We supply builders of lathes, mills and grinders. They want an immersion coolant pump: a small electric pump that is fixed on the tank's lid, hangs in the coolant and sends it up to the tool.

1. Volume: 4,000 a year, in the middle of the market. Cost matters, but not above long life.
2. Delivery at 60 Hz: hold at least 4 m of head above the liquid with the line shut, and give 20 L/min from the open end of the riser. Less is acceptable at 50 Hz.
3. Liquid: water-based coolant up to 70 °C, carrying fine chips and grit.
4. Duty: continuous. The line's valve may stay shut for an hour, and the pump may run dry for ten minutes.
5. Tank: the first customer's lid has a 145 mm round hole and two M6 threads 164 mm apart across its centre. Other tanks will follow, and must not need new tooling for the main parts.
6. Room: liquid stands 40 to 80 mm below the lid's top. Nothing may reach deeper than 165 mm below it or, apart from the riser, higher than 170 mm above it. No priming.
7. Pipework: 3/8 NPT female at the pump. Supply a riser that ends in 1/2 NPT male, at least 350 mm above the lid.
8. Supply: 115 V, 50/60 Hz, convertible to 230 V; at most 100 W; a NEMA 5-15 plug on at least 2.5 m of cord. The machine switches and fuses the outlet.
9. Safety: it must survive a jam, and splashes and mist from outside.
10. Service: chips are cleared with hand tools, without opening the motor.
11. Mass: at most 8 kg complete.
12. Making: we machine, press and weld metal, mould plastics, assemble and test. Outside suppliers cover castings, forgings, extrusions, rubber, laminations, windings, plating, heat treatment and catalogue parts.

---

**What the brief fixes**

The flange's seat lies 3 mm above the tank's lid.

1. **Head sets the impeller.** At 3,450 rpm a 55 mm impeller has a tip speed of π × 0.055 × 57.5 = 9.9 m/s. With a head coefficient of 0.9, shut-off head is 0.9 × 9.9² / 19.6 = 4.5 m. The 4 m asked for would need 52 mm, so 55 mm leaves some margin.

2. **Flow sets the bores.** 20 L/min runs at 2.2 m/s in a 14 mm passage and 2.7 m/s in a 12.5 mm pipe nipple, a velocity head of 0.38 m. The riser's end is at most 0.47 m above the liquid, so about 4 m is left for the flow and its losses.

3. **Power.** 20 L/min at 3 m is 10 W of useful work. I assume a fifth of the shaft power becomes useful in so small and open a pump: 50 W, or 50 / 361 = 0.14 N m. The drive must also bear 0.35 N m, the motor's breakdown torque, in a jam.

**Keeping grit away from anything that rubs**

4. **No seal or bearing in the liquid.** A mechanical seal or a guide bush would rub in grit, and lose its lubricant in a dry run. Instead the shaft hangs from two ball bearings above the lid. It is 11.8 mm thick and passes the chamber's roof in a 12.5 mm hole. Leakage there falls back to the tank between the column's legs.

5. **Is the shaft stiff enough?** The impeller hangs about 186 mm below the lower bearing, where the shaft, taken as 11.8 mm thick throughout, yields about 1 mm for 63 N. A third of 0.045 N/mm² on 55 × 10.5 mm is a side load of 9 N, which moves it 0.14 mm. Play at the housing's register adds 0.04 × 186 / 86 = 0.09 mm. The clearance is 0.35 mm, so 0.12 mm is left for run-out and squareness, still to be toleranced.

6. **Three barriers along the shaft.** Back vanes on the impeller lower the pressure at the shaft hole. A rubber slinger throws off what climbs the shaft. A greased lip seal keeps mist from the lower bearing. The slinger turns between the legs, where gaps about 20 mm high would let a finger reach it and the shaft. A guard of 1.2 mm sheet steel, bent round both legs and held by one M4 screw, leaves slits of at most 4 mm, which also let liquid out.

**One shaft and one column**

7. **Built-in motor.** A bought motor with a coupling would be less work. But this pump already stands 151 mm above the lid, and a 30 mm coupling would take it to 181 mm, over the limit. The rotor therefore sits on the pump's own shaft.

8. **Cast column.** A stack of tubes and plates needs little tooling. But a joint beside the bearing that is 0.1 mm out of square across 88 mm moves the roof hole, 172 mm below the bearing, by 0.2 mm, over half the shaft's clearance. One grey iron casting carries the bearing seat, flange, legs and chamber roof. Its thick leg holds the 14 mm riser, which saves a separate delivery tube and its two joints.

9. **A separate plate for each tank.** The flange has its own 90 mm spigot and two bolts 128 mm apart. A 3 mm laser-cut plate adapts it to the 145 mm hole. Another tank needs another cutting file, not another casting.

**A wet end that opens with four screws**

10. **Semi-open impeller.** A closed one holds its head better as it wears, but its channels need a second shroud to be joined on, and they hide packed chips. Six open vanes, 8 mm high, pull straight from a mould. They run 0.6 mm above the cover's floor.

11. **Cover.** The volute is moulded into the cover, in glass-filled polypropylene like the impeller. Three unevenly spaced M3 screws let it fit only one way. The plastic face lands on iron and sets the vane gap; a soft gasket in a rebate, squeezed from 1.5 to 1.2 mm, seals without changing that gap.

12. **End play.** The lower bearing sits on the floor of its bore. A 45 N wave washer presses the upper bearing down, so weight, thrust and spring all hold the rotor against that floor.

**A motor that survives heat and a jam**

13. **Two-pole capacitor motor.** It needs no starting switch. Two identical main windings lie in parallel for 115 V and in series for 230 V. The stator is 86 mm across and 40 mm long, with a 0.3 mm air gap.

14. **Holding the stator.** It is shrunk into an aluminium housing with 0.09 mm of interference. Aluminium outgrows steel by about 11 millionths per degree, so the fit is gone after 0.09 / (86 × 0.000011) = 95 degrees of warming. A set screw on a sunk flat then stops it turning.

15. **Jam protection.** A 130 °C cut-out is laced into a main winding and breaks the motor's live lead.

**Making, at 4,000 a year**

- Column: sand cast with cores, then turned, milled, drilled and tapped. The casting is drawn with draft from a parting plane through both legs, and stock on its seats.
- Housing: gravity die cast A356, heat treated to T6, all seats bored in one chucking.
- Cover and impeller: injection moulded, with draft and no undercuts.
- Shaft: C45, turned, milled and ground between centres.
- Cores: stamped sheet. The rotor's cage is die cast through its core.
- Windings: wound, inserted, laced and varnished.
- Terminal box and lid: drawn steel, pierced afterwards.
- Shaft guard: sheet steel, pierced, bent and painted.
- Flat gaskets, slinger, slot liners and phase films: cut on steel-rule dies. The box's seat is moulded rubber, and the slot wedges are sawn from pultruded channel.
- Bought: bearings, lip seal, wave washer, capacitor, cut-out, terminal strip, gland, cord, plug, screws and pipework.

**Assembly**

1. Line the slots, then insert the auxiliary winding, phase films and main windings. Lace in the cut-out and leads, and varnish.
2. Thread the leads through the hot housing, shrink in the stator and fit its set screw. Hold the wave washer in the bearing seat with grease.
3. Press the rotor and both bearings onto the shaft.
4. Press the lip seal into the column, hold the slinger between the posts, and lower the shaft through both.
5. Lower the motor housing and tighten its two screws evenly. Slide the guard over both legs and screw it on.
6. Fit the impeller, gasket and cover from below. Turn the rotor by hand.
7. Fit and wire the terminal box. Test insulation, rotation, current and head.
8. Bolt on the plate and screw in the riser.

**Check against the brief**

- Volume and cost: the processes suit 4,000 a year; not costed. Long life isn't shown: the bearings' grease life in the motor's heat must be worked out, and vane wear tested.
- Shut-off head 4 m: 4.5 m calculated at 60 Hz; to be tested. At 50 Hz expect about 3.1 m.
- 20 L/min at the riser's end: to be tested.
- Coolant at 70 °C with grit: to be tested. A chip can still wedge in the 0.6 mm vane gap. If it does, the inlet needs a strainer, which isn't in the model.
- Shut valve and dry run: nothing rubs in the liquid; continuous running, the hour shut and the ten minutes dry are to be tested.
- Tank fit: met. The plate's outer holes are 164 mm apart, like the threads. The flange's nuts and washers stay within 70 mm of the centre, inside the hole's 72.5 mm. Other tanks change only the plate.
- Room: met, 149 mm of 165 below and 151 mm of 170 above the lid.
- Liquid level and priming: met. The inlet is 69 mm under at the lowest level, and the highest stays below the flange.
- Pipework: met. The port is 3/8 NPT female, and the 1/2 NPT end nipple's centre is 388 mm above the lid, for 350 asked.
- Supply: 115 V as built; for 230 V the leads are crimped anew at the terminal strip and the plug is changed. The input is set at 90 W; to be tested. Cord: met, about 2.9 m for 2.5 m.
- Jam, splash and mist: to be tested. The impeller's driving flat must first be worked out for the rotor's inertia in a sudden stop.
- Service: met, three cover screws and one impeller screw.
- Mass 8 kg: met, 7.2 kg.
- Making: laser cutting and painting are in neither of the brief's lists; the buyer must say who does them.

Trade-offs, two still open:
- Below the flange the shaft is bare between the legs, so only the tank guards it. The pump needs a warning to unplug it before it is lifted out, not in the model yet.
- The riser is no handle: 50 N at its top puts up to 18.5 N m on the 3/8 nipples. It needs a clip on the machine; neither that nor the fitting instructions exist yet.
- The A380 cage conducts less well than pure aluminium, which costs some efficiency.
- The shrink fit stresses the housing to about 75 MPa, so the T6 treatment cannot be skipped.

design.py (build123d, millimetres) builds the pieces and their assembly, and ends with product, the parts list, where each made piece names the folder of its shop programs. Its other words: bodies: what moves as one, the first standing still; joins: how the copies of a body hold; joints: a tree, each at 0 in the pose drawn; after: joints that move first; cables: drawn only; order: each copy with the way it comes from, and how far; show: about six seconds of the product at work; stands: false if it is held, hung or bolted down; mounted: what a wall, door or bench holds; along: threaded on before the wire is fixed; in_place: wound, tied or threaded where it sits; yearly: how many are made in a year; spec: the ratings, loads, sizes and flows of such a product; harnesses: wires and cables with their ends, holds and runs, cut to length. Part 1 of 2:

FILE: design.py
"""Sealless immersion coolant pump with its capacitor motor, adapter plate, pipework and cord."""
from math import cos, radians, sin, tan

from build123d import *

# The pump's own frame: z runs up the shaft from the flange's seat, the outlet points to +x.

# Adapter plate and flange
PLATE_W, PLATE_CORNER, PLATE_T, PLATE_BORE = 162, 34, 3.04, 92
BOLT_R, TANK_BOLT_R, BOLT_ANGLE, BOLT_HOLE = 64, 82, 45, 7
FLANGE_D, FLANGE_RIM, FLANGE_T, SPOT_D, SPIGOT_D = 146, 6.5, 5.5, 14.29, 90

# Column
CHAMBER_D, ROOF_Z, ROOF_T = 88, -134, 6
LEG_X, LEG_W, LEG_T, RISER_OD, RISER_D = 30.5, 40, 7, 23, 14
SHAFT_HOLE, ROOF_HOLE, CAST_STOCK = 13, 12.5, 2.5
OUTLET_X, OUTLET_Z, OUTLET_OD = 62, 17, 28
PORT_CORE, PORT_SPOT, PORT_STOCK = 11.5, 24, 1.5  # the spot face runs through the flange's top and clears a fitting's hexagon
PORT_DRILL, PORT_DRILLED, PORT_TAPPED = 14.684, 28, 15  # 3/8-18 NPT to ASME B1.20.1: 37/64 drill, taper tap
GUARD_SEAT, GUARD_Z, GUARD_H, GUARD_L, GUARD_W = 33, 11, 14, 66, 42  # keeps fingers off the shaft above the flange; the width is inside

# End shield and motor housing
MOTOR_D, SHIELD_Z, SEAM_Z, TOP_Z, DRAFT = 97, 27, 44, 139, 1.25
REGISTER_D, REGISTER_Z, REGISTER_PLAY = 88, 48, 0.08
MOUTH_D, MOUTH_CHAMFER = 84, 4  # a chamfer inside the register keeps the cored wall clear of the end turns
LUG_W, LUG_Y, LUG_SCREW_Y = 25, 59, 54
SHIELD_LUG_Z, SHIELD_LUG_T, HOUSING_LUG_Z, HOUSING_LUG_T = 35, 8.5, 47, 10
DRAIN_AT, DRAIN_D = (0, -25), 3  # lets condensate out of the motor
PAD_X, PAD_W = 50.5, 58
CAP_T, HUB_D, HUB_Z, DIE_STOCK = 3.5, 37, 122, 1.2
LEAD_Z, LEAD_HOLE, LEAD_BUNDLE, BOX_SCREW_Y = 121, 9, 4, 18
STATOR_LEAD_IN, BEARING_LEAD_IN, SEAL_LEAD_IN = (1, 3), (1, 2), (0.5, 1.2)  # chamfers, wide and deep
FOOT_AT, FOOT_TAPPED, FOOT_DRILLED = (-31, -BOX_SCREW_Y), 7, 8.4  # the terminal box's third screw

# Bearings and seal as bore, outside, width, and their places
LOWER, UPPER, SEAL = (12, 32, 10), (10, 30, 9), (12, 22, 7)
LOWER_Z, UPPER_Z, SEAL_Z, SEAL_MOUTH, WAVE_H = 38, 124, 30, 37.5, 1.5
WAVE_Z, JOURNAL_FIT = UPPER_Z + UPPER[2], 0.01  # journals m5
SLINGER_D, SLINGER_T, SLINGER_Z = 26, 3, 14

# Two-pole motor
STATOR_D, STATOR_BORE, AIR_GAP, CORE_Z, CORE_L = 86, 44, 0.3, 65, 40
SLOTS, SLOT_LIP, SLOT_END, SLOT_R, SLOT_MOUTH = 24, 23, 30, 2.5, 2
LINER_T, LINER_CUFF, WEDGE_T, WEDGE_LEG, WEDGE_LAP = 0.25, 2, 0.8, 0.5, 2.4
COIL_BORE_R, PHASE_R, COIL_R = SLOT_LIP + WEDGE_LAP + 0.1, 33.2, 38  # the main end turns lie inside the phase insulation, the auxiliary ones outside
COIL_LOW, AUX_KNEE, AUX_HEAD, MAIN_HEAD = 3, 8, 17, 23  # heights of the end turns above the core
PHASE_GAP, KNEE_ARC, AUX_ARC, PHASE_LAP = 0.3, 56, 150, 5  # room for the film; degrees of knee, bundle and the film's overlap
PHASE_STRIP = [(COIL_LOW, 178 - KNEE_ARC), (AUX_KNEE + PHASE_GAP, AUX_ARC + 2 * PHASE_LAP)]  # between the knees and over them, as foot and arc
LACING_W, LACING_T, LACING_ANGLES = 1.5, 0.3, (15, 45, 135, 165, 195, 225, 315, 345)
BARS, BAR_TOP, BAR_FOOT, SKEW = 18, (19.4, 1.85), (14.5, 1), 15  # a pear-shaped bar's two circles, as place and radius
RING_BORE, RING_D, RING_H = 19, 43, 7
ROTOR_BORE, ROTOR_FIT, ROTOR_STOCK, STATOR_FIT, CORE_STOCK = 14.5, 0.05, 0.3, 0.09, 0.1
LOCK_W, LOCK_DEEP = 6, 1.4  # a set screw on this sunk flat holds the stator when the housing is hot
PROTECTOR, PROTECTOR_R, PROTECTOR_ANGLE = (7, 15, 3.6), 28.5, 20

# Shaft and impeller
SHAFT_D, SHOULDER_Z = 11.8, -136
TRACK_D, COLLAR_D, RELIEF_W, RELIEF_DEEP = 11.92, 16.5, 1.3, 0.2  # the seal's track is smaller than the journal behind it
TIP_D, TIP_FLAT, TIP_PLAY, HUB_L, HUB_NIP = 9, 3.6, 0.02, 9, 0.3  # the tip ends inside the hub, so that the screw clamps it
TIP_Z = SHOULDER_Z - HUB_L + HUB_NIP
IMPELLER_D, VANES, VANE_H, VANE_GAP, SHROUD_T = 55, 6, 8, 0.6, 2.5
BACK_VANE_R, BACK_VANE_H = 22, 2.9  # back vanes keep the pressure off the shaft's hole

# Volute cover
BOTTOM_Z, COVER_FLANGE, COVER_FLOOR, COVER_WALL, SKIRT_T, STEP_ANGLE = -152, 4.5, 3, 2, 1.8, 103
INLET_D, TONGUE_GAP, SCROLL_RISE, THROAT_R = 26, 1.2, 3.8, 39.8
COVER_SCREW_R, COVER_SCREW_ANGLES = 38, (85, 180, 315)  # uneven, so that the cover fits one way only
GASKET_W, GASKET_T, GASKET_SET = 3, 1.5, 1.2  # wide, thick and squeezed in its rebate
SHROUD_Z = BOTTOM_Z + COVER_FLOOR + VANE_GAP + VANE_H - SHOULDER_Z

# Terminal box: x runs up the housing's pad from the lead hole, z points away from the motor
SHEET_T, BOX_L, BOX_W, BOX_R, BOX_RIM, SLANT = 1.21, 72, 58, 6, 3.5, 28
BOX_END, BOX_LOW, LID_DEEP = -50, 5, 31
BOX_DEEP = BOX_L * sin(radians(SLANT)) + BOX_LOW * cos(radians(SLANT))
EARS, EAR_R, CLINCH_HOLE, WASHER_T = [(43, 21), (-43, -21)], 6.5, 5.4, 0.8
SEAT_T, SEAT_SET = 3.6, 3  # the rubber seat under the box, free and squeezed
FOAM_T, FOAM_SET, SPACER_D = 1.5, 1, 7  # the lid's gasket likewise; spacers and the lid's collars stop the screws
KNOCKOUT_AT, KNOCKOUT_D, KNOCKOUT_DEEP = (-34, 15.7), 19, 0.3
GLAND_Z, GLAND_HOLE, GLAND_H, CORD_D = 20, 20.4, 27, 7.8
STRIP_AT, STRIP_PITCH, STRIP_W, STRIP_WIRE_Z = (-19, 4.5), 8, 16.5, 3.4
EARTH_AT, CAPACITOR_AT, CAPACITOR = (-39, 19), (-39, 19), (37, 26, 15)
TABS_AT, TAB_PITCH = (38, -5), 8  # the capacitor's push-on tabs, clear of the strip's screws

# Pipework, ASME B1.20.1 and B16.3: outside, pitch, bore, engagement, elbow's centre to face
NPT38, NPT12 = (17.1, 1.411, 12.5, 9.5, 24), (21.3, 1.814, 15.7, 12, 28.5)
NPT_TAPER = 1 / 16
NIPPLE_L, CLOSE38_L, REDUCER_L, PIPE_L, CLOSE12_L, PIPE_THREAD_L = 50.8, 25.4, 31, 304.8, 28.6, 17
PIPE_SWING = 7  # the stand pipe is turned about the outlet

# Plug and cord, in the product's frame; the cord lies in a tied hank
PLUG_D, PLUG_SHELL, PLUG_L, PLUG_AT, PLUG_TURN = 39, 45, 62, (140, -230), 26
TIE_AT, TIE_TURN = (247, -185, 35), -3
STRANDS = [(4, 4), (-12, 4), (-4, 4), (12, 4), (4, -4), (-4, -4), (12, -4), (-12, -4)]  # where the cord passes the tie, in turn
LOOPS = [[320, (16, -98, 66), (26, -128, 36), (62, -152, 14), (150, -166, 24)],  # free length, then the way
         [335, (305, -174, 40), (360, -160, 40), (392, -187, 40), (365, -217, 40), (305, -204, 40)],
         [340, (205, -225, 42), (170, -250, 48), (126, -216, 48), (137, -184, 48), (185, -173, 46)],
         [385, (300, -193, 48), (356, -207, 52), (405, -170, 52), (370, -135, 52), (290, -160, 46)],
         [345, (190, -152, 46), (120, -120, 56), (88, -135, 54), (120, -160, 46), (190, -160, 35)],
         [425, (305, -160, 28), (380, -140, 26), (420, -190, 26), (372, -238, 26), (310, -208, 28)],
         [335, (195, -182, 27), (135, -185, 22), (108, -160, 20), (135, -135, 22), (187, -152, 27)],
         [330, (295, -170, 18), (350, -150, 14), (383, -180, 14), (354, -212, 14), (300, -212, 18)]]

UP = (Align.CENTER, Align.CENTER, Align.MIN)
DOWN = (Align.CENTER, Align.CENTER, Align.MAX)


def polar(r, angle):
    return r * cos(radians(angle)), r * sin(radians(angle))


def turned(*points, arc=360):
    """A solid of revolution about z through (r, z) or (r, z, corner radius)."""
    with BuildPart() as solid:
        with BuildSketch(Plane.XZ) as section:
            Polygon(*[p[:2] for p in points], align=None)
            for r, z, radius in (p for p in points if len(p) == 3):
                fillet(section.vertices().sort_by_distance((r, z))[0], radius)
        revolve(axis=Axis.Z, revolution_arc=arc)
    return solid.part


def ring(bore, outside, z0, z1):
    return turned((bore / 2, z0), (outside / 2, z0), (outside / 2, z1), (bore / 2, z1))


def drilled_hole(d, deep):
    """From z = 0 down, ending in a 140 degree point."""
    return turned((0, 0), (d / 2, 0), (d / 2, -deep), (0, -deep - d / 2 * tan(radians(20))))


def blind_hole(d, tapped, drill, drilled):
    return drilled_hole(drill, drilled) + ring(0, d, -tapped, 0)


def lead_in(d, chamfer, z, inward):
    """The chamfer at a bore's mouth z; the bore runs up (inward 1) or down (-1)."""
    return turned((0, z), (d / 2 + chamfer[0], z), (d / 2, z + inward * chamfer[1]), (0, z + inward * chamfer[1]))


def taper_socket(size, deep):
    """An NPT thread from z = 0 down, at its major diameter."""
    return turned((0, 0), (size[0] / 2, 0), ((size[0] - deep * NPT_TAPER) / 2, -deep), (0, -deep))


# ---- Pump end
def drafted_disc(d, z0, z1):
    """A disc that thickens toward the parting plane y = 0."""
    r, rise = d / 2, d / 2 * tan(radians(DRAFT))
    with BuildPart() as disc:
        with BuildSketch(Plane.YZ):
            Polygon((r + 1, z0), (r + 1, z1), (0, z1 + rise), (-r - 1, z1), (-r - 1, z0), (0, z0 - rise), align=None)
        extrude(amount=d, both=True)
        add(ring(0, d, z0 - d, z1 + d), mode=Mode.INTERSECT)
    return disc.part


def column_form():
    """The outside of the column as cast, with its stock; the mould parts through both legs."""
    with BuildPart() as form:
        add(drafted_disc(CHAMBER_D + 4, ROOF_Z - CAST_STOCK, ROOF_Z + ROOF_T))
        add(drafted_disc(FLANGE_D, -CAST_STOCK, FLANGE_RIM))
        add(turned((0, SHIELD_Z - 1), (MOTOR_D / 2, SHIELD_Z + 3, 4), (MOTOR_D / 2, REGISTER_Z + CAST_STOCK), (0, REGISTER_Z + 2 * CAST_STOCK)))
        with BuildSketch(Plane.XY.offset(ROOF_Z + 1)) as legs:
            with Locations((LEG_X, 0), (-LEG_X, 0)):
                Polygon((LEG_T / 2, 0), (2.2, LEG_W / 2), (-2.2, LEG_W / 2), (-LEG_T / 2, 0), (-2.2, -LEG_W / 2), (2.2, -LEG_W / 2))
            fillet(legs.vertices(), 1.8)
            with Locations((LEG_X, 0)):
                Circle(RISER_OD / 2)
            fillet([v for v in legs.vertices() if 1 < abs(v.Y) < RISER_OD / 2], 3)
        extrude(amount=SHIELD_Z + 5 - ROOF_Z)
        fillet(form.edges(Select.NEW), 2)
        with BuildSketch(Plane.YZ.offset(LEG_X)):  # outlet boss, webbed to the shield
            with Locations((0, OUTLET_Z)):
                Circle(OUTLET_OD / 2)
        extrude(amount=OUTLET_X + PORT_STOCK - LEG_X)
        with BuildSketch(Plane.XY.offset(FLANGE_T)):
            with Locations((LEG_X + 1.5, 0)):
                Circle(OUTLET_OD / 2 + 1.2)
        extrude(amount=SHIELD_LUG_Z - FLANGE_T)
        with BuildSketch(Plane.XZ):  # lugs for the housing screws
            with Locations((0, SHIELD_LUG_Z + SHIELD_LUG_T / 2 - 1)):
                RectangleRounded(LUG_W + 2, SHIELD_LUG_T + 4, 2.5)
        extrude(amount=LUG_Y, both=True, taper=1)
    return form.part


def shield_room():
    """The cored room for the lower end turns, round the bearing hub"""
    top, wall = SEAM_Z + 8, REGISTER_D / 2 - 4
    return turned((20.2, top), (21, SHIELD_Z + 7, 3), (wall - 0.5, SHIELD_Z + 9, 3), (wall, top))


def riser(beyond=0):
    """The cored passage up the thick leg and out through the boss"""
    with BuildPart() as passage:
        with Locations((LEG_X, 0, OUTLET_Z + RISER_D / 2)):
            Cylinder(RISER_D / 2, OUTLET_Z + RISER_D / 2 - ROOF_Z + beyond, align=DOWN, rotation=(0, 0, 180))
        fillet(passage.edges().sort_by(Axis.Z)[-1], 5)
        with BuildSketch(Plane.YZ.offset(LEG_X)):
            with Locations((0, OUTLET_Z)):
                Circle(PORT_CORE / 2)
        extrude(amount=OUTLET_X - LEG_X + beyond)
    return passage.part


def make_column_body():
    with BuildPart() as body:
        add(column_form())
        for d, z0, z1 in ((0, BOTTOM_Z, ROOF_Z), (CHAMBER_D, ROOF_Z, -10), (SPIGOT_D, -10, 0), (REGISTER_D - REGISTER_PLAY, SEAM_Z, TOP_Z), (0, REGISTER_Z, TOP_Z)):
            add(ring(d, PLATE_W, z0, z1), mode=Mode.SUBTRACT)
        add(shield_room(), mode=Mode.SUBTRACT)
        foot = MOUTH_D / 2 - MOUTH_CHAMFER
        add(turned((foot, REGISTER_Z - MOUTH_CHAMFER), (MOUTH_D / 2, REGISTER_Z), (foot, REGISTER_Z)), mode=Mode.SUBTRACT)
        add(riser(), mode=Mode.SUBTRACT)
        for d, z in ((ROOF_HOLE, ROOF_Z), (SHAFT_HOLE, ROOF_Z / 2), (SEAL[1], SEAL_Z), (LOWER[1] - 5, SEAL_MOUTH), (LOWER[1], LOWER_Z)):
            add(ring(0, d, z, TOP_Z), mode=Mode.SUBTRACT)
        add(lead_in(SEAL[1], SEAL_LEAD_IN, SEAL_MOUTH, -1), mode=Mode.SUBTRACT)
        with Locations(DRAIN_AT):
            add(ring(0, DRAIN_D, OUTLET_Z, SEAM_Z), mode=Mode.SUBTRACT)
        with Locations(Location((OUTLET_X, 0, OUTLET_Z), (0, 90, 0))):  # 3/8 NPT port
            add(ring(0, PORT_SPOT, 0, FLANGE_D / 2), mode=Mode.SUBTRACT)
            add([drilled_hole(PORT_DRILL, PORT_DRILLED), taper_socket(NPT38, PORT_TAPPED)], mode=Mode.SUBTRACT)
        with PolarLocations(BOLT_R, 2, BOLT_ANGLE):
            add(ring(0, BOLT_HOLE, 0, FLANGE_T), mode=Mode.SUBTRACT)
            add(ring(0, SPOT_D, FLANGE_T, OUTLET_Z), mode=Mode.SUBTRACT)
        with Locations(*COVER_SCREWS):  # M3
            add(ring(0, 3, ROOF_Z, ROOF_Z + ROOF_T + 2), mode=Mode.SUBTRACT)
        with PolarLocations(LUG_SCREW_Y, 2, 90):
            add(ring(0, 5.5, SHIELD_LUG_Z, SEAM_Z), mode=Mode.SUBTRACT)
            with Locations((-7, 0, SHIELD_LUG_Z)):  # seats for the screw heads
                Box(20, 2 * LUG_W, 6, align=(Align.MIN, Align.CENTER, Align.MAX), mode=Mode.SUBTRACT)
        with Locations(GUARD):  # the guard's milled seat on the thin leg, and its M4
            Box(GUARD_H + 1, LEG_W, LEG_T, align=UP, mode=Mode.SUBTRACT)
            add(ring(0, 4, -LEG_T - 1, 0), mode=Mode.SUBTRACT)
    return body.part


def scroll(grown=0):
    """The volute widens clockwise from its tongue, seen from the motor, and ends under the riser"""
    spiral = [polar(IMPELLER_D / 2 + TONGUE_GAP + k * SCROLL_RISE / 4, -20 - 72 * k) for k in range(5)]
    throat = [polar(THROAT_R, angle) for angle in (22, 0, -13)]
    with BuildSketch() as outline:
        with BuildLine():
            ThreePointArc(spiral[:3])
            ThreePointArc(spiral[2:])
            Line(spiral[-1], throat[0])
            ThreePointArc(throat)
            Line(throat[-1], spiral[0])
        make_face()
        for corner, radius in ((throat[-1], 6), (throat[0], 10), (spiral[-1], 15)):
            fillet(outline.vertices().sort_by_distance(corner)[0], radius)
        if grown:
            offset(amount=grown)
        else:
            fillet(outline.vertices().sort_by_distance(spiral[0])[0], 1)
    return outline.sketch


def make_volute_cover():
    """The joint face is z = 0."""
    r, height = CHAMBER_D / 2, ROOF_Z - BOTTOM_Z
    with BuildPart() as cover:
        add(turned((0, 0), (r, 0), (r - 0.35, -height, 1.2), (0, -height)))
        with BuildSketch(Plane.XY.offset(-height)) as reliefs:
            Circle(r - SKIRT_T)  # a pocket behind the skirt
            Polygon(polar(20, 26), polar(2 * r, 26), polar(2 * r, STEP_ANGLE - 1.5), polar(20, STEP_ANGLE - 7), align=None, mode=Mode.INTERSECT)
            fillet(reliefs.vertices(), 2)
            Polygon((0, 0), *[polar(2 * r, a) for a in (STEP_ANGLE, 180, 260, 344)], align=None)  # the step in the side
        extrude(amount=height - COVER_FLANGE, taper=1, mode=Mode.SUBTRACT)
        with BuildSketch() as wall:
            add(scroll(COVER_WALL))
        extrude(-wall.face(), amount=height, taper=1)
        with BuildSketch() as ribs:
            with Locations((8.3 - r, 9), (8.3 - r, -9)):
                RectangleRounded(14, COVER_WALL, 0.8)
        extrude([-face for face in ribs.faces()], amount=height, taper=1)
        extrude(-scroll().face(), amount=height - COVER_FLOOR, taper=1, mode=Mode.SUBTRACT)
        fillet(cover.faces().filter_by(Plane.XY).group_by(Axis.Z)[1].edges(), 1)
        # The gasket's rebate; the face round it lands on the column and sets the vane gap
        extrude(-scroll(GASKET_W + 0.1).face(), amount=GASKET_SET, mode=Mode.SUBTRACT)
        with Locations((0, 0, -height)):
            Cone(INLET_D / 2 + 1, INLET_D / 2, COVER_FLOOR, align=UP, mode=Mode.SUBTRACT)
        with Locations(*COVER_SCREWS):
            Hole(3.4 / 2)
    return cover.part


def make_cover_gasket():
    with BuildPart() as gasket:
        with BuildSketch():
            add(scroll(GASKET_W))
            add(scroll(), mode=Mode.SUBTRACT)
        extrude(amount=GASKET_T)
    return gasket.part


def make_impeller():
    """Semi-open, with backswept vanes; z = 0 bears on the shaft's shoulder"""
    r, back = IMPELLER_D / 2, SHROUD_Z + SHROUD_T
    with BuildPart() as impeller:
        add(turned((0, 0), (7.4, 0), (7.5, back, 1), (r - 0.1, back), (r, SHROUD_Z), (7.5, SHROUD_Z, 1), (7.2, -HUB_L), (0, -HUB_L)))
        with BuildLine(mode=Mode.PRIVATE) as camber:
            ThreePointArc(polar(12, 0), polar(19, 17), polar(r - 1.3, 29))
        with BuildSketch(Plane.XY.offset(SHROUD_Z)):
            with PolarLocations(0, VANES):
                SlotArc(camber.wire(), 2.2)
        extrude(amount=-VANE_H, taper=1)
        with BuildSketch(Plane.XY.offset(back)):
            with PolarLocations(BACK_VANE_R - 6, VANES, -15):
                SlotOverall(12, 1.6)
        extrude(amount=BACK_VANE_H, taper=1)
        with BuildSketch():  # the bore with its driving flat is a push fit at the shoulder, and has its draft toward the screw
            Circle(TIP_D / 2)
            with Locations((TIP_FLAT + TIP_D / 2, 0)):
                Rectangle(TIP_D, TIP_D, mode=Mode.SUBTRACT)
        extrude(amount=-HUB_L, taper=-0.5, mode=Mode.SUBTRACT)
    return impeller.part


def shaft_profile(stock=0):
    """(r, z) from the impeller's end up; stock is left on the seats that are ground."""
    tip, plain, collar, neck = TIP_D / 2 - TIP_PLAY, SHAFT_D / 2, COLLAR_D / 2, ROTOR_BORE / 2 - 0.1
    track, lower, knurl, upper = [d / 2 + stock for d in (TRACK_D, LOWER[0] + JOURNAL_FIT, ROTOR_BORE + ROTOR_FIT, UPPER[0] + JOURNAL_FIT)]
    shoulder, core_top = LOWER_Z + LOWER[2], CORE_Z + CORE_L
    return [(tip - 0.5, TIP_Z), (tip, TIP_Z + 0.5), (tip, SHOULDER_Z), (plain - 0.45, SHOULDER_Z), (plain, SHOULDER_Z + 1.5),
            (plain, SHIELD_Z - 1), (track, SHIELD_Z), (track, LOWER_Z - 1), (lower, LOWER_Z), (lower, shoulder), (collar, shoulder),
            (collar, CORE_Z), (knurl, CORE_Z), (knurl, core_top - 1), (neck, core_top),
            (neck, UPPER_Z), (upper, UPPER_Z), (upper, WAVE_Z - 0.5 - stock), (UPPER[0] / 2 - 0.5, WAVE_Z)]


def make_shaft():
    with BuildPart() as shaft:
        add(turned((0, TIP_Z + 4.3), (2.5, TIP_Z), *shaft_profile(), (2.5, WAVE_Z), (0, WAVE_Z - 4.3)))  # a centre hole in each end
        for d, z in ((LOWER[0], LOWER_Z + LOWER[2] - RELIEF_W), (UPPER[0], UPPER_Z)):  # the grinding wheel runs out in these grooves
            add(ring(d - 2 * RELIEF_DEEP, COLLAR_D, z, z + RELIEF_W), mode=Mode.SUBTRACT)
        with Locations((TIP_FLAT - TIP_PLAY, 0, SHOULDER_Z)):
            Box(TIP_D, TIP_D, HUB_L, align=(Align.MIN, Align.CENTER, Align.MAX), mode=Mode.SUBTRACT)
        with Locations(Location((0, 0, TIP_Z), (180, 0, 0))):
            add(blind_hole(4, 11, 3.3, 14), mode=Mode.SUBTRACT)
    return shaft.part


def make_slinger():
    """Its bore is stretched onto the shaft."""
    return ring(SHAFT_D - 0.8, SLINGER_D, 0, SLINGER_T)


def make_shaft_guard():
    """A strip bent round both legs, open toward the outlet"""
    with BuildPart() as guard:
        for grown, mode in ((SHEET_T, Mode.ADD), (0, Mode.SUBTRACT)):
            with BuildSketch(Plane.XY.offset(GUARD_Z)) as outline:
                with Locations((-GUARD_SEAT - grown, 0)):
                    Rectangle(GUARD_L, GUARD_W + 2 * grown, align=(Align.MIN, Align.CENTER))
                fillet(outline.vertices().group_by(Axis.X)[0], 1.8 + grown)
            extrude(amount=GUARD_H, mode=mode)
        with Locations(GUARD):
            Cylinder(4.5 / 2, 3 * SHEET_T, mode=Mode.SUBTRACT)
    return guard.part


def make_adapter_plate():
    with BuildPart() as plate:
        with BuildSketch() as outline:
            Rectangle(PLATE_W, PLATE_W)
            chamfer(outline.vertices(), PLATE_CORNER)
            fillet(outline.vertices(), 1.5)
            Circle(PLATE_BORE / 2, mode=Mode.SUBTRACT)
            for r in (BOLT_R, TANK_BOLT_R):
                with PolarLocations(r, 2, BOLT_ANGLE):
                    Circle(BOLT_HOLE / 2, mode=Mode.SUBTRACT)
        extrude(amount=PLATE_T)
    return plate.part


# ---- Motor
def housing_casting():
    """The cup as it leaves the die, with stock on its rim and in its bores."""
    rim, ceiling, mouth, slope = SEAM_Z - DIE_STOCK, TOP_Z - CAP_T, STATOR_D / 2 - 1, tan(radians(DRAFT))
    band, band_top, seat = MOTOR_D / 2 + 0.4, HOUSING_LUG_Z + HOUSING_LUG_T + 1, WAVE_Z + WAVE_H - DIE_STOCK
    with BuildPart() as cup:
        with BuildSketch(Plane.XY.offset(rim)) as outline:
            Circle(MOTOR_D / 2)
            with Locations((-PAD_X / 2, 0)):  # the flat pad for the terminal box
                Rectangle(PAD_X, PAD_W)
            fillet(outline.vertices().group_by(Axis.X)[0], 6.5)
            fillet([v for v in outline.vertices() if -42 < v.X < 0], 4)
        extrude(amount=TOP_Z - rim, taper=DRAFT)
        fillet(cup.faces().sort_by(Axis.Z)[-1].edges(), 4)
        add(turned((0, rim), (band, rim), (band - 0.3, band_top), (0, band_top)))
        with BuildSketch(Plane.XY.offset(HOUSING_LUG_Z)):
            RectangleRounded(LUG_W, 2 * LUG_Y, 2)
        extrude(amount=HOUSING_LUG_T, taper=2)
        add(turned((0, rim), (mouth, rim), (mouth - (ceiling - rim) * slope, ceiling, 2), (HUB_D / 2 + 0.7, ceiling, 1.5), (HUB_D / 2, HUB_Z),
                   (UPPER[1] / 2 - 1, HUB_Z), (UPPER[1] / 2 - 1.5, seat, 0.8), (12, seat), (11.8, ceiling, 0.8), (0, ceiling)), mode=Mode.SUBTRACT)
    return cup.part


def make_motor_housing():
    with BuildPart() as housing:
        add(housing_casting())
        split(bisect_by=Plane.XY.offset(SEAM_Z))
        for d, z in ((REGISTER_D, REGISTER_Z + 1), (STATOR_D, CORE_Z + CORE_L), (UPPER[1], WAVE_Z + WAVE_H)):
            add(ring(0, d, SEAM_Z, z), mode=Mode.SUBTRACT)
        add([lead_in(STATOR_D, STATOR_LEAD_IN, REGISTER_Z + 1, 1), lead_in(UPPER[1], BEARING_LEAD_IN, HUB_Z, 1)], mode=Mode.SUBTRACT)
        with PolarLocations(LUG_SCREW_Y, 2, 90):  # M5
            add(ring(0, 5, SEAM_Z, CORE_Z), mode=Mode.SUBTRACT)
        for y, d in ((0, LEAD_HOLE), (BOX_SCREW_Y, 4), (-BOX_SCREW_Y, 4)):  # lead hole and two M4
            with Locations(PAD * Pos(0, y)):
                Cylinder(d / 2, 28, mode=Mode.SUBTRACT)
        add(PAD * Pos(*FOOT_AT) * blind_hole(4, FOOT_TAPPED, 3.3, FOOT_DRILLED), mode=Mode.SUBTRACT)
        add(LOCK * ring(0, 5, 0, 10), mode=Mode.SUBTRACT)
    return housing.part


def slot(inset=0, lip=SLOT_LIP):
    """A round-bottomed slot along +x between parallel teeth."""
    half, r = 180 / SLOTS, SLOT_R - inset
    x, y = SLOT_END - r * sin(radians(half)), r * cos(radians(half))
    narrow = y - (x - lip) * tan(radians(half))
    with BuildSketch() as outline:
        with BuildLine():
            Polyline((x, y), (lip, narrow), (lip, -narrow), (x, -y))
            ThreePointArc((x, -y), (SLOT_END + r, 0), (x, y))
        make_face()
    return outline.sketch


def make_stator_core(stock=0):
    with BuildPart() as core:
        with BuildSketch():
            Circle((STATOR_D + STATOR_FIT) / 2 + stock)  # shrunk into the housing
            Circle(STATOR_BORE / 2, mode=Mode.SUBTRACT)
            with PolarLocations(0, SLOTS):
                add(slot(), mode=Mode.SUBTRACT)
            with PolarLocations(SLOT_LIP, SLOTS):
                Rectangle(3, SLOT_MOUTH, mode=Mode.SUBTRACT)
        extrude(amount=CORE_L)
        with Locations(STATOR.inverse() * LOCK):  # the screw finds this flat with the core 8 degrees off either way
            Box(LOCK_W, STATOR_D, 2 * LOCK_DEEP, align=UP, mode=Mode.SUBTRACT)
    return core.part


def make_slot_liner():
    with BuildPart() as liner:
        with BuildSketch():
            add(slot(0, SLOT_LIP + 0.05))
            add(slot(LINER_T), mode=Mode.SUBTRACT)
        extrude(amount=CORE_L / 2 + LINER_CUFF, both=True)
    return liner.part


def wedge_section():
    """A channel that shuts a slot's mouth; its legs lap inside the liner."""
    with BuildSketch() as section:
        add(slot(LINER_T))
        add(slot(LINER_T + WEDGE_LEG, SLOT_LIP + WEDGE_T), mode=Mode.SUBTRACT)
        with Locations((SLOT_LIP, 0)):
            Rectangle(2 * WEDGE_LAP, 2 * SLOT_R, mode=Mode.INTERSECT)
    return section.sketch


def make_slot_wedge():
    with BuildPart() as channel:
        extrude(wedge_section(), amount=CORE_L / 2 + LINER_CUFF, both=True)
    return channel.part


def end_turns(r0, r1, low, high, middle, arc):
    """A bundle of end turns, low to high above the core; the core's middle is z = 0."""
    z0, z1 = CORE_L / 2 + low, CORE_L / 2 + high
    return Rot(Z=middle - arc / 2) * turned((r0, z0, 1), (r1, z0, 1), (r1, z1, 1), (r0, z1, 1), arc=arc)


def coil_sides(middles, high):
    """The conductors in four neighbouring slots about each of these angles."""
    side = slot(LINER_T + 0.02, SLOT_LIP + WEDGE_T + 0.05) - wedge_section()
    with BuildPart() as sides:
        with BuildSketch():
            for middle in middles:
                with PolarLocations(0, 4, middle - 1.5 * 360 / SLOTS, 4 * 360 / SLOTS):
                    add(side)
        extrude(amount=CORE_L / 2 + high)
    return sides.part


def make_main_winding():
    """One pole: four concentric coils. All 540 turns cross its middle, and fill 47% of the bundle there."""
    with BuildPart() as winding:
        add(coil_sides((30, 150), AUX_KNEE + 3))
        add(end_turns(COIL_BORE_R, PHASE_R, AUX_KNEE + PHASE_GAP, MAIN_HEAD, 90, 176))
        mirror(about=Plane.XY)
        with Locations(PROTECTOR_BED):  # where only the outer coils pass, there is room for the protector
            Box(*PROTECTOR, align=DOWN, mode=Mode.SUBTRACT)
    return winding.part


def make_auxiliary_winding():
    """Its coils bend outward in a knee, and pass round the main winding in bundles of 320 turns, 45% full."""
    with BuildPart() as winding:
        add(coil_sides((90, 270), COIL_LOW + 2))
        add([end_turns(COIL_BORE_R, COIL_R, COIL_LOW, AUX_KNEE, middle, KNEE_ARC) for middle in (90, 270)])
        add([end_turns(PHASE_R + PHASE_GAP, COIL_R, COIL_LOW, AUX_HEAD, middle, AUX_ARC) for middle in (0, 180)])
        mirror(about=Plane.XY)
    return winding.part


def make_phase_strip():
    """Film that stands between a main and an auxiliary bundle; the core's face is z = 0."""
    with BuildPart() as strip:
        for low, arc in PHASE_STRIP:
            add(Rot(Z=-arc / 2) * turned((PHASE_R, low), (PHASE_R + LINER_T, low), (PHASE_R + LINER_T, AUX_HEAD + 2), (PHASE_R, AUX_HEAD + 2), arc=arc))
    return strip.part


def make_phase_leaf():
    """Film that lies on a knee, under the main bundle."""
    arc = KNEE_ARC + PHASE_LAP
    with BuildPart() as leaf:
        add(Rot(Z=90 - arc / 2) * turned((SLOT_LIP, 0), (PHASE_R, 0), (PHASE_R, LINER_T), (SLOT_LIP, LINER_T), arc=arc))
    return leaf.part


def make_lacing():
    """One stitch of tape round both bundles; the core's face is z = 0."""
    with BuildPart() as stitch:
        with BuildSketch(Plane.XZ) as loop:
            Polygon((COIL_BORE_R, AUX_KNEE), (PHASE_R, COIL_LOW - 0.1), (COIL_R, COIL_LOW - 0.1), (COIL_R, AUX_HEAD), (PHASE_R, MAIN_HEAD), (COIL_BORE_R, MAIN_HEAD), align=None)
            bundles = fillet(loop.vertices(), 0.8)
            offset(amount=LACING_T)
            add(bundles, mode=Mode.SUBTRACT)
        extrude(amount=LACING_W / 2, both=True)
    return stitch.part


def rotor_bars():
    """Deep bars between parallel teeth."""
    half = 180 / BARS
    top, foot = [[Vector(x, 0) + Vector(polar(r, side * (90 + half))) for side in (1, -1)] for x, r in (BAR_TOP, BAR_FOOT)]
    with BuildSketch() as section:
        with BuildLine():
            ThreePointArc(top[1], (sum(BAR_TOP), 0), top[0])
            Line(top[0], foot[0])
            ThreePointArc(foot[0], (BAR_FOOT[0] - BAR_FOOT[1], 0), foot[1])
            Line(foot[1], top[1])
        make_face()
    bar = Solid.extrude_linear_with_rotation(section.face(), (0, 0, 0), (0, 0, CORE_L), SKEW)
    return [Rot(Z=k * 360 / BARS) * bar for k in range(BARS)]


def make_rotor_core(bore_stock=0, stock=0):
    with BuildPart() as core:
        add(ring(ROTOR_BORE - 2 * bore_stock, STATOR_BORE - 2 * AIR_GAP + 2 * stock, 0, CORE_L))
        add(rotor_bars(), mode=Mode.SUBTRACT)
    return core.part


def make_rotor_cage():
    """Bars and rings are sized for A380, which conducts less than pure rotor aluminium"""
    inner, outer = RING_BORE / 2, RING_D / 2
    with BuildPart() as cage:
        add(turned((inner, 0), (outer, 0), (outer - 0.3, -RING_H, 1), (inner + 0.5, -RING_H, 1)))
        mirror(about=Plane.XY.offset(CORE_L / 2))
        add(rotor_bars())
    return cage.part


# ---- Terminal box
def rim_outline():
    with BuildSketch() as outline:
        RectangleRounded(BOX_L + 2 * BOX_RIM, BOX_W + 2 * BOX_RIM, BOX_R + BOX_RIM)
        for x, y in EARS:
            SlotCenterPoint((0.7 * x, y), (x, y), 2 * EAR_R)
    return outline.sketch


def wedge(deep, inset):
    """The outside (inset 0) or the inside (inset SHEET_T) of a drawn half, under its joint face z = 0."""
    a, top, lean = BOX_L / 2, inset - SHEET_T, tan(radians(SLANT))
    with BuildPart() as form:
        with BuildSketch(Plane.XZ):
            Polygon((-a - 15 * lean, 15), Vector(-a, 0) + Vector(polar(deep, SLANT - 90)), (a, -BOX_LOW), (a, 15), align=None)
            if inset:
                offset(amount=-inset, kind=Kind.INTERSECTION)
        extrude(amount=BOX_W / 2 - inset, both=True)
        fillet([e for e in form.edges() if e.center().Z < 10], BOX_R - inset)
        with Locations((0, 0, top)):
            Box(2 * BOX_L, 2 * BOX_W, 20, align=UP)
        fillet(form.edges(Select.NEW), SHEET_T + inset)
    return form.part


def drawn_half(deep, ear_hole):
    with BuildPart() as half:
        extrude(rim_outline(), amount=-2 * deep)
        add(wedge(deep, 0), mode=Mode.INTERSECT)
        add(wedge(deep, SHEET_T), mode=Mode.SUBTRACT)
        with Locations(*EARS):
            Hole(ear_hole / 2)
    return half.part


def make_terminal_box():
    with BuildPart() as box:
        add(drawn_half(BOX_DEEP, CLINCH_HOLE))
        for place, d in BOX_HOLES:
            with Locations(JOINT.inverse() * place):
                Cylinder(d / 2, 3 * SHEET_T, mode=Mode.SUBTRACT)
        with Locations(JOINT.inverse() * KNOCKOUT):  # a spare cable entry, half sheared
            Cylinder(KNOCKOUT_D / 2, 2 * KNOCKOUT_DEEP, mode=Mode.SUBTRACT)
    return box.part


def make_box_lid():
    with BuildPart() as lid:
        add(drawn_half(LID_DEEP, 4.5))
        with Locations(*EARS):  # drawn collars land on the box and set the gasket's squeeze
            add(ring(4.5, 4.5 + 2 * SHEET_T, 0, FOAM_SET))
    return mirror(lid.part, Plane.XZ)


def make_lid_gasket():
    with BuildPart() as gasket:
        with BuildSketch():
            add(rim_outline())
            RectangleRounded(BOX_L - 1, BOX_W - 1, BOX_R, mode=Mode.SUBTRACT)
            with Locations(*EARS):
                Circle(SPACER_D / 2, mode=Mode.SUBTRACT)
        extrude(amount=FOAM_T)
    return gasket.part


def make_box_seat():
    with BuildPart() as seat:
        with BuildSketch():
            with Locations((2, 0)):
                RectangleRounded(22, 2 * BOX_SCREW_Y + 12, 3)
            with Locations(FOOT_AT):  # an eye on a thin strap holds the third spacer and seals its screw
                Circle(SPACER_D / 2 + 2)
        extrude(amount=SEAT_T)
        with Locations((FOOT_AT[0] / 2, FOOT_AT[1])):
            Box(-FOOT_AT[0], 4, 1.2, align=UP)
        add(ring(0, LEAD_HOLE, -9.5, SEAT_SET + SHEET_T + 0.5))  # the leads' grommet lines the whole wall
        Hole(LEAD_BUNDLE / 2)
        with Locations((0, BOX_SCREW_Y), (0, -BOX_SCREW_Y), FOOT_AT):
            Hole(SPACER_D / 2)
    return seat.part


# ---- Pipework. A fitting's socket is drawn only as deep as its pipe goes in
def make_pipe(size, length):
    r, bore, engaged = size[0] / 2, size[2] / 2, size[3]
    tip = r - (engaged - 1) * NPT_TAPER / 2
    end = [(bore, 0), (tip - 1, 0), (tip, 1), (r, engaged)]
    return turned(*end, *[(x, length - z) for x, z in reversed(end)])


def make_elbow(size):
    """Banded malleable elbow; its mouths face +x and +z."""
    d, _, bore, engaged, arm = size
    bend = d / 2 + 5
    with BuildPart() as elbow:
        with BuildLine() as path:
            FilletPolyline((0, 0, arm), (0, 0, 0), (arm, 0, 0), radius=bend)
        with BuildSketch(Plane.XY.offset(arm)):
            Circle(d / 2 + 3)
            Circle(bore / 2 + 0.3, mode=Mode.SUBTRACT)
        sweep(path=path.line)
        with Locations(Rot(), Rot(Y=90)):
            add(turned((d / 2, arm - 6), (d / 2 + 5, arm - 6, 1.5), (d / 2 + 5, arm, 1.5), (d / 2, arm)))
            add(Pos(Z=arm) * taper_socket(size, engaged), mode=Mode.SUBTRACT)
    return elbow.part


def make_reducer():
    a, b, top = NPT38[0] / 2, NPT12[0] / 2, REDUCER_L
    with BuildPart() as reducer:
        add(turned((a - 2, 0), (a + 5, 0, 1), (a + 5, 5, 1), (a + 3, 5), (a + 3, 8, 4), (b + 3, 16, 6), (b + 3, top - 6), (b + 5, top - 6, 1), (b + 5, top, 1),
                   (b - 2.5, top), (b - 2.5, top - NPT12[3]), (a - 2, NPT38[3])))
        add([FLIP * taper_socket(NPT38, NPT38[3]), Pos(Z=top) * taper_socket(NPT12, NPT12[3])], mode=Mode.SUBTRACT)
        with PolarLocations(a + 3.2, 2, 160):  # ribs for the wrench
            with Locations((0, 0, top / 2)):
                Box(3, 3, top - 4, rotation=(0, 4.5, 0))
    return reducer.part


# ---- Bought parts
def make_screw(d, length, head, high, drive):
    with BuildPart() as screw:
        with BuildSketch():
            RegularPolygon(head / 2, 6, major_radius=False) if drive == "hexagon" else Circle(head / 2)
        extrude(amount=high)
        if drive == "cross":
            fillet(screw.edges().sort_by(Axis.Z)[-1], high / 2)
        if drive != "hexagon":
            with BuildSketch(Plane.XY.offset(high)):
                if drive == "socket":
                    RegularPolygon(3 * d / 8, 6, major_radius=False)
                else:
                    Rectangle(d, d / 4)
                    Rectangle(d / 4, d)
            extrude(amount=-0.6 * high, mode=Mode.SUBTRACT)
        Cylinder(d / 2, length, align=DOWN)
    return screw.part


def make_set_screw(d, length):
    with BuildPart() as screw:
        Cylinder(d / 2, length, align=DOWN)
        with BuildSketch():
            RegularPolygon(d / 4, 6, major_radius=False)
        extrude(amount=-0.6 * d, mode=Mode.SUBTRACT)
    return screw.part


def make_nut(d, flats, high):
    with BuildPart() as nut:
        with BuildSketch():
            RegularPolygon(flats / 2, 6, major_radius=False)
            Circle(d / 2, mode=Mode.SUBTRACT)
        extrude(amount=high)
    return nut.part


def make_clinch_nut():
    return turned((2, -0.9), (2.7, -0.9), (2.7, 0), (3.95, 0), (3.95, 2), (2, 2))


def make_spacer(length):
    return ring(4.3, SPACER_D, 0, length)


def ball_row(size, play=0):
    """Balls, cage and seals of a bearing, as one bead on its inner ring"""
    return Pos(Z=size[2] / 2) * Torus(size[0] / 2 + 2.5, 1.5 + play)


def make_inner_ring(size):
    return ring(size[0], size[0] + 6.4, 0, size[2]) + ball_row(size)


def make_outer_ring(size):
    return ring(size[0] + 6.5, size[1], 0, size[2]) - ball_row(size, 0.05)


def make_splash_seal():
    r, out, w = SEAL[0] / 2, SEAL[1] / 2, SEAL[2]  # the lip faces down, toward the coolant
    return turned((out, 0), (out, w), (r + 1.5, w), (r + 1.4, 5), (r, 2), (r + 1.6, 0.4), (r + 2.5, 0.8), (r + 2.1, 5), (out - 1.4, 5), (out - 1.2, 0))


def make_wave_washer():
    """Free it stands 3 high; it is drawn only 0.2 higher than its room"""
    rise = (WAVE_H + 0.2 - 0.4) / 2
    rims = [Edge.make_spline([(*polar(d / 2, a), rise + rise * cos(radians(3 * a))) for a in range(0, 360, 10)], periodic=True) for d in (24.7, 29.6)]
    with BuildPart() as washer:
        extrude(Face.make_surface_from_curves(*rims), amount=0.4, dir=(0, 0, 1))
    return washer.part


def make_gland():
    """M20 x 1.5, with its dome nut drawn up on the cord."""
    with BuildPart() as gland:
        add(turned((6.9, -8), (10, -8), (10, 0), (14, 0), (14, 5.5, 1), (10.6, 5.5), (10.6, 7), (12.5, 7), (12.5, GLAND_H, 7), (CORD_D / 2, GLAND_H), (CORD_D / 2, 14), (6.9, 14)))
        with Locations((0, 0, 7)):
            add(make_nut(20, 24, 11))
    return gland.part


def make_terminal_strip():
    with BuildPart() as strip:
        Box(5.1, 4 * STRIP_PITCH - 3, 2.5, align=UP)
        with GridLocations(1, STRIP_PITCH, 1, 4):
            Box(STRIP_W, STRIP_PITCH - 1, 6.4, align=UP)
            with Locations((-4.2, 0, 6.4), (4.2, 0, 6.4)):
                add(ring(4.5, 6.1, 0, 6.6))
            with Locations((0, 0, STRIP_WIRE_Z)):
                Cylinder(2.2, STRIP_W, rotation=(0, 90, 0), mode=Mode.SUBTRACT)
        add(make_strip_contacts(), mode=Mode.SUBTRACT)
        with GridLocations(1, STRIP_PITCH, 1, 3):
            Hole(2.7 / 2)
    return strip.part


def make_strip_contacts():
    with BuildPart() as contacts:
        with GridLocations(1, STRIP_PITCH, 1, 4):
            with Locations(Location((0, 0, STRIP_WIRE_Z), (0, 90, 0))):
                add(ring(2.8, 4.4, 2 - STRIP_W / 2, STRIP_W / 2 - 2))
            with Locations((-4.2, 0, 9.5), (4.2, 0, 9.5)):
                add(make_screw(2.5, 4.6, 4, 1.8, "cross"))
    return contacts.part


def make_capacitor():
    """The origin is the hole in its ear."""
    with BuildPart() as case:
        with Locations((8.5 + CAPACITOR[0] / 2, 0)):
            Box(*CAPACITOR, align=UP)
        fillet(case.edges().filter_by(Axis.Y), 1)
        with BuildSketch():
            SlotCenterPoint((6, 0), (0, 0), 9)
            Circle(4.3 / 2, mode=Mode.SUBTRACT)
        extrude(amount=2.5)
        with Locations((*TABS_AT, CAPACITOR[2])), GridLocations(1, TAB_PITCH, 1, 2):
            Box(4.8, 0.5, 7, align=UP)
    return case.part


def make_plug_shell():
    r = PLUG_D / 2  # the plug's face is z = 0
    return turned((r - 3, 4), (r - 1, 4), (r - 0.5, PLUG_SHELL - 7), (r, PLUG_SHELL - 6), (r, PLUG_SHELL), (r - 3, PLUG_SHELL))


def make_plug_insert():
    """Face, terminal carrier and cord clamp."""
    r = PLUG_D / 2
    with BuildPart() as insert:
        add(turned((0, 0), (r - 1, 0, 1.5), (r - 1, 4), (r - 3, 4), (r - 3, PLUG_SHELL), (0, PLUG_SHELL)))
        with BuildSketch(Plane.XY.offset(PLUG_SHELL)):
            Circle(r)
            Rectangle(PLUG_D, 28, mode=Mode.INTERSECT)
        extrude(amount=PLUG_L - PLUG_SHELL)
        fillet(insert.faces().sort_by(Axis.Z)[-1].edges(), 3)
        with Locations(*PLUG_SCREWS):
            Cylinder(3.6, r, align=UP, mode=Mode.SUBTRACT)
        add(make_plug_screws(), mode=Mode.SUBTRACT)
    return insert.part


def make_plug_screws():
    with BuildPart() as screws:
        with Locations(*PLUG_SCREWS):
            add(make_screw(3.5, 16, 6.5, 2.4, "cross"))
    return screws.part


def make_plug_blades():
    """NEMA 5-15P."""
    with BuildPart() as blades:
        with Locations((-6.35, 4), (6.35, 4)):
            Box(1.52, 6.35, 17.5, align=DOWN)
        with Locations((0, 4 - 11.89)):
            Cylinder(4.75 / 2, 20.6, align=DOWN)
        fillet(blades.edges().sort_by(Axis.Z)[0], 1.8)
        with Locations((0, 4, -11.7)):
            Cylinder(1.6, PLUG_D, rotation=(0, 90, 0), mode=Mode.SUBTRACT)
    return blades.part


def make_cable_tie():
    with BuildPart() as tie:
        with BuildSketch() as strap:
            centres = Rectangle(*[2 * v for v in max(STRANDS)], mode=Mode.PRIVATE)
            offset(centres, CORD_D / 2 + 1.3)
            offset(centres, CORD_D / 2, mode=Mode.SUBTRACT)
        extrude(amount=2.4, both=True)
        with Locations((strap.sketch.bounding_box().max.X + 1.7, 1)):
            Box(5.6, 8, 7.9)
    return tie.part

PUMP = Pos(Z=PLATE_W / 2) * Plane.YZ.location
FLIP = Rot(X=180)
COVER_SCREWS = [polar(COVER_SCREW_R, angle) for angle in COVER_SCREW_ANGLES]
GUARD = Pos(-GUARD_SEAT, 0, GUARD_Z + GUARD_H / 2) * Rot(Y=-90)
PAD = Pos((LEAD_Z - SEAM_Z + DIE_STOCK) * tan(radians(DRAFT)) - PAD_X, 0, LEAD_Z) * Rot(Y=DRAFT - 90)
BOX = PUMP * PAD * Pos(Z=SEAT_SET)
JOINT = Pos(BOX_END, 0, BOX_DEEP) * Rot(Y=SLANT) * Pos(BOX_L / 2, 0)  # these five are in the box's frame
GLAND = Pos(BOX_END, 0, GLAND_Z) * Rot(Y=-90) * Rot(Z=30)
KNOCKOUT = Pos(KNOCKOUT_AT[0], BOX_W / 2, KNOCKOUT_AT[1]) * Rot(X=-90)
CAPACITOR_EAR = Pos(CAPACITOR_AT[0], SHEET_T - BOX_W / 2, CAPACITOR_AT[1]) * Rot(X=-90)
STRIP = Pos(*STRIP_AT, SHEET_T)
STRIP_SCREWS = [(STRIP_AT[0], STRIP_AT[1] + k * STRIP_PITCH) for k in (-1, 1)]
BOX_HOLES = [(Pos(0, 0), LEAD_HOLE), (Pos(0, BOX_SCREW_Y), 4.5), (Pos(0, -BOX_SCREW_Y), 4.5), (Pos(*FOOT_AT), 4.5), (Pos(*EARTH_AT), 4),
             *[(Pos(*place), 1.7) for place in STRIP_SCREWS], (GLAND, GLAND_HOLE), (CAPACITOR_EAR, 4)]
STATOR = Pos(Z=CORE_Z) * Rot(Z=180 / SLOTS)
LOCK = Pos(LOCK_DEEP - STATOR_D / 2, 0, CORE_Z + CORE_L / 2) * Rot(Y=-90)
COILS = PUMP * Pos(Z=CORE_Z + CORE_L / 2) * Rot(Z=90)
CORE_FACES = [COILS * end * Pos(Z=CORE_L / 2) for end in (Rot(), FLIP)]
PROTECTOR_BED = Rot(Z=PROTECTOR_ANGLE) * Pos(PROTECTOR_R, 0, CORE_L / 2 + MAIN_HEAD)
STAND = PUMP * Pos(OUTLET_X + NIPPLE_L - 2 * NPT38[3] + NPT38[4], 0, OUTLET_Z) * Rot(X=-PIPE_SWING) * Rot(Z=180)
REDUCER_Z = NPT38[4] + CLOSE38_L - 2 * NPT38[3]
PIPE_Z = REDUCER_Z + REDUCER_L - NPT12[3]
HEAD = STAND * Pos(Z=PIPE_Z + PIPE_L - NPT12[3] + NPT12[4]) * Rot(Y=90)
PLUG = Pos(*PLUG_AT, PLUG_D / 2) * Rot(Z=PLUG_TURN) * Plane.YZ.location
TIE = Pos(TIE_AT) * Rot(Z=TIE_TURN) * Plane.YZ.location
PLUG_SCREWS = [Pos(x, 7, (PLUG_SHELL + PLUG_L) / 2) * Rot(X=-90) for x in (-12, 12)]

if __name__ == "__main__":
    liner, slot_wedge, lacing = make_slot_liner(), make_slot_wedge(), make_lacing()
    main_winding, toothed_washer = make_main_winding(), ring(4.3, 8, 0, WASHER_T)
    m4x8, m4x10, m4x12 = [make_screw(4, length, 8, 3.1, "cross") for length in (8, 10, 12)]
    seat_screws, foot = [BOX * Pos(0, y) for y in (BOX_SCREW_Y, -BOX_SCREW_Y)], BOX * Pos(*FOOT_AT)
    cover_screws = [PUMP * Pos(*place, ROOF_Z - COVER_FLANGE) * FLIP for place in COVER_SCREWS]
    bolts = [PUMP * place for place in PolarLocations(BOLT_R, 2, BOLT_ANGLE)]
    ears = [BOX * JOINT * Pos(*ear) for ear in EARS]
    assembly = Compound(children=[
        PUMP * make_column_body(),  # Column body-1
        PUMP * Pos(Z=ROOF_Z - GASKET_SET) * make_cover_gasket(),  # Cover gasket-1
        PUMP * Pos(Z=ROOF_Z) * make_volute_cover(),  # Volute cover-1
        *[place * ring(3.2, 7, 0, 0.5) for place in cover_screws],  # Cover washer
        *[place * Pos(Z=0.5) * make_screw(3, 10, 5.6, 2.4, "cross") for place in cover_screws],  # Cover screw
        PUMP * make_shaft(),  # Shaft-1
        PUMP * Pos(Z=SHOULDER_Z) * make_impeller(),  # Impeller-1
        PUMP * Pos(Z=SHOULDER_Z - HUB_L - 1) * ring(4.3, 12, 0, 1),  # Impeller washer-1
        PUMP * Pos(Z=SHOULDER_Z - HUB_L - 1) * FLIP * m4x10,  # Impeller screw-1
        PUMP * Pos(Z=SLINGER_Z) * make_slinger(),  # Slinger-1
        PUMP * make_shaft_guard(),  # Shaft guard-1
        PUMP * GUARD * Pos(Z=SHEET_T) * toothed_washer,  # Guard washer-1
        PUMP * GUARD * Pos(Z=SHEET_T + WASHER_T) * m4x8,  # Guard screw-1
        PUMP * Pos(Z=SEAL_Z) * make_splash_seal(),  # Splash seal-1
        PUMP * Pos(Z=LOWER_Z) * make_inner_ring(LOWER),  # Lower bearing inner ring-1
        PUMP * Pos(Z=LOWER_Z) * make_outer_ring(LOWER),  # Lower bearing outer ring-1
        PUMP * Pos(Z=UPPER_Z) * make_inner_ring(UPPER),  # Upper bearing inner ring-1
        PUMP * Pos(Z=UPPER_Z) * make_outer_ring(UPPER),  # Upper bearing outer ring-1
        PUMP * Pos(Z=WAVE_Z) * make_wave_washer(),  # Wave washer-1
        PUMP * Pos(Z=CORE_Z) * make_rotor_core(),  # Rotor core-1
        PUMP * Pos(Z=CORE_Z) * make_rotor_cage(),  # Rotor cage-1
        PUMP * STATOR * make_stator_core(),  # Stator core-1
        *[COILS * place * liner for place in PolarLocations(0, SLOTS, 180 / SLOTS)],  # Slot liner
        *[COILS * place * main_winding for place in PolarLocations(0, 2)],  # Main winding
        COILS * make_auxiliary_winding(),  # Auxiliary winding-1
        *[COILS * place * slot_wedge for place in PolarLocations(0, SLOTS, 180 / SLOTS)],  # Slot wedge
        *[face * Rot(Z=angle) * make_phase_strip() for face in CORE_FACES for angle in (0, 180)],  # Phase strip
        *[face * Rot(Z=angle) * Pos(Z=AUX_KNEE) * make_phase_leaf() for face in CORE_FACES for angle in (0, 180)],  # Phase leaf
        *[face * Rot(Z=angle) * lacing for face in CORE_FACES for angle in LACING_ANGLES],  # Lacing
        COILS * PROTECTOR_BED * Box(*PROTECTOR, align=DOWN),  # Thermal protector-1
        PUMP * make_motor_housing(),  # Motor housing-1
        PUMP * LOCK * Pos(Z=8) * make_set_screw(5, 8),  # Stator screw-1
        *[PUMP * Pos(Z=SHIELD_LUG_Z) * place * FLIP * ring(5.1, 9.2, 0, 1.2) for place in PolarLocations(LUG_SCREW_Y, 2, 90)],  # Housing washer
        *[PUMP * Pos(Z=SHIELD_LUG_Z - 1.2) * place * FLIP * make_screw(5, 22, 8, 3.5, "hexagon") for place in PolarLocations(LUG_SCREW_Y, 2, 90)],  # Housing screw
        PUMP * PAD * make_box_seat(),  # Box seat-1
        BOX * JOINT * make_terminal_box(),  # Terminal box-1
        *[place * FLIP * make_spacer(SEAT_SET) for place in (*seat_screws, foot)],  # Box spacer
        *[place * Pos(Z=SHEET_T) * toothed_washer for place in seat_screws],  # Box washer
        *[place * Pos(Z=SHEET_T + WASHER_T) * m4x12 for place in seat_screws],  # Box screw
        foot * Pos(Z=SHEET_T) * m4x10,  # Foot screw-1
        *[ear * Pos(Z=-SHEET_T) * FLIP * make_clinch_nut() for ear in ears],  # Clinch nut
        BOX * JOINT * Pos(Z=FOAM_SET - FOAM_T) * make_lid_gasket(),  # Lid gasket-1
        BOX * JOINT * Pos(Z=FOAM_SET) * Rot(Y=180) * make_box_lid(),  # Box lid-1
        *[ear * Pos(Z=FOAM_SET + SHEET_T) * toothed_washer for ear in ears],  # Lid washer
        *[ear * Pos(Z=FOAM_SET + SHEET_T + WASHER_T) * m4x8 for ear in ears],  # Lid screw
        BOX * STRIP * make_terminal_strip(),  # Terminal strip-1
        BOX * STRIP * make_strip_contacts(),  # Terminal strip contacts-1
        *[BOX * Pos(*p, SHEET_T + 6.4) * make_screw(2.2, 9.5, 4.2, 1.8, "cross") for p in STRIP_SCREWS],  # Strip screw
        BOX * CAPACITOR_EAR * ring(4.3, 9, 0, WASHER_T),  # Capacitor washer-1
        BOX * CAPACITOR_EAR * Pos(Z=WASHER_T) * make_capacitor(),  # Run capacitor-1
        BOX * CAPACITOR_EAR * Pos(Z=-SHEET_T) * ring(0, 4, 0, 12),  # Capacitor stud-1
        BOX * CAPACITOR_EAR * Pos(Z=WASHER_T + 2.5) * make_nut(4, 7, 5),  # Capacitor nut-1
        BOX * Pos(*EARTH_AT) * ring(0, 4, 0, 10),  # Earth stud-1
        BOX * Pos(*EARTH_AT, SHEET_T) * toothed_washer,  # Earth washer-1
        BOX * Pos(*EARTH_AT, SHEET_T + 2 * WASHER_T) * ring(4.1, 7.6, 0, 0.9),  # Earth lock washer-1
        BOX * Pos(*EARTH_AT, SHEET_T + 2 * WASHER_T + 0.9) * make_nut(4, 7, 3.2),  # Earth nut-1
        PLUG * make_plug_shell(),  # Plug shell-1
        PLUG * make_plug_insert(),  # Plug insert-1
        PLUG * make_plug_screws(),  # Plug screws-1
        PLUG * make_plug_blades(),  # Plug blades-1
        TIE * make_cable_tie(),  # Cable tie-1
        BOX * GLAND * make_gland(),  # Cord gland-1
        BOX * GLAND * Pos(Z=-SHEET_T) * FLIP * make_nut(20, 26, 6),  # Gland locknut-1
        PUMP * Pos(Z=-PLATE_T) * make_adapter_plate(),  # Adapter plate-1
        *[place * Pos(Z=FLANGE_T) * make_screw(6, 20, 10, 4, "hexagon") for place in bolts],  # Flange bolt
        *[place * Pos(Z=-PLATE_T) * FLIP * ring(6.1, 11.8, 0, 1.6) for place in bolts],  # Flange washer
        *[place * Pos(Z=-PLATE_T - 1.6) * FLIP * make_nut(6, 10, 5.2) for place in bolts],  # Flange nut
        STAND * Rot(Y=90) * Pos(Z=NPT38[4] - NPT38[3]) * make_pipe(NPT38, NIPPLE_L),  # Outlet nipple-1
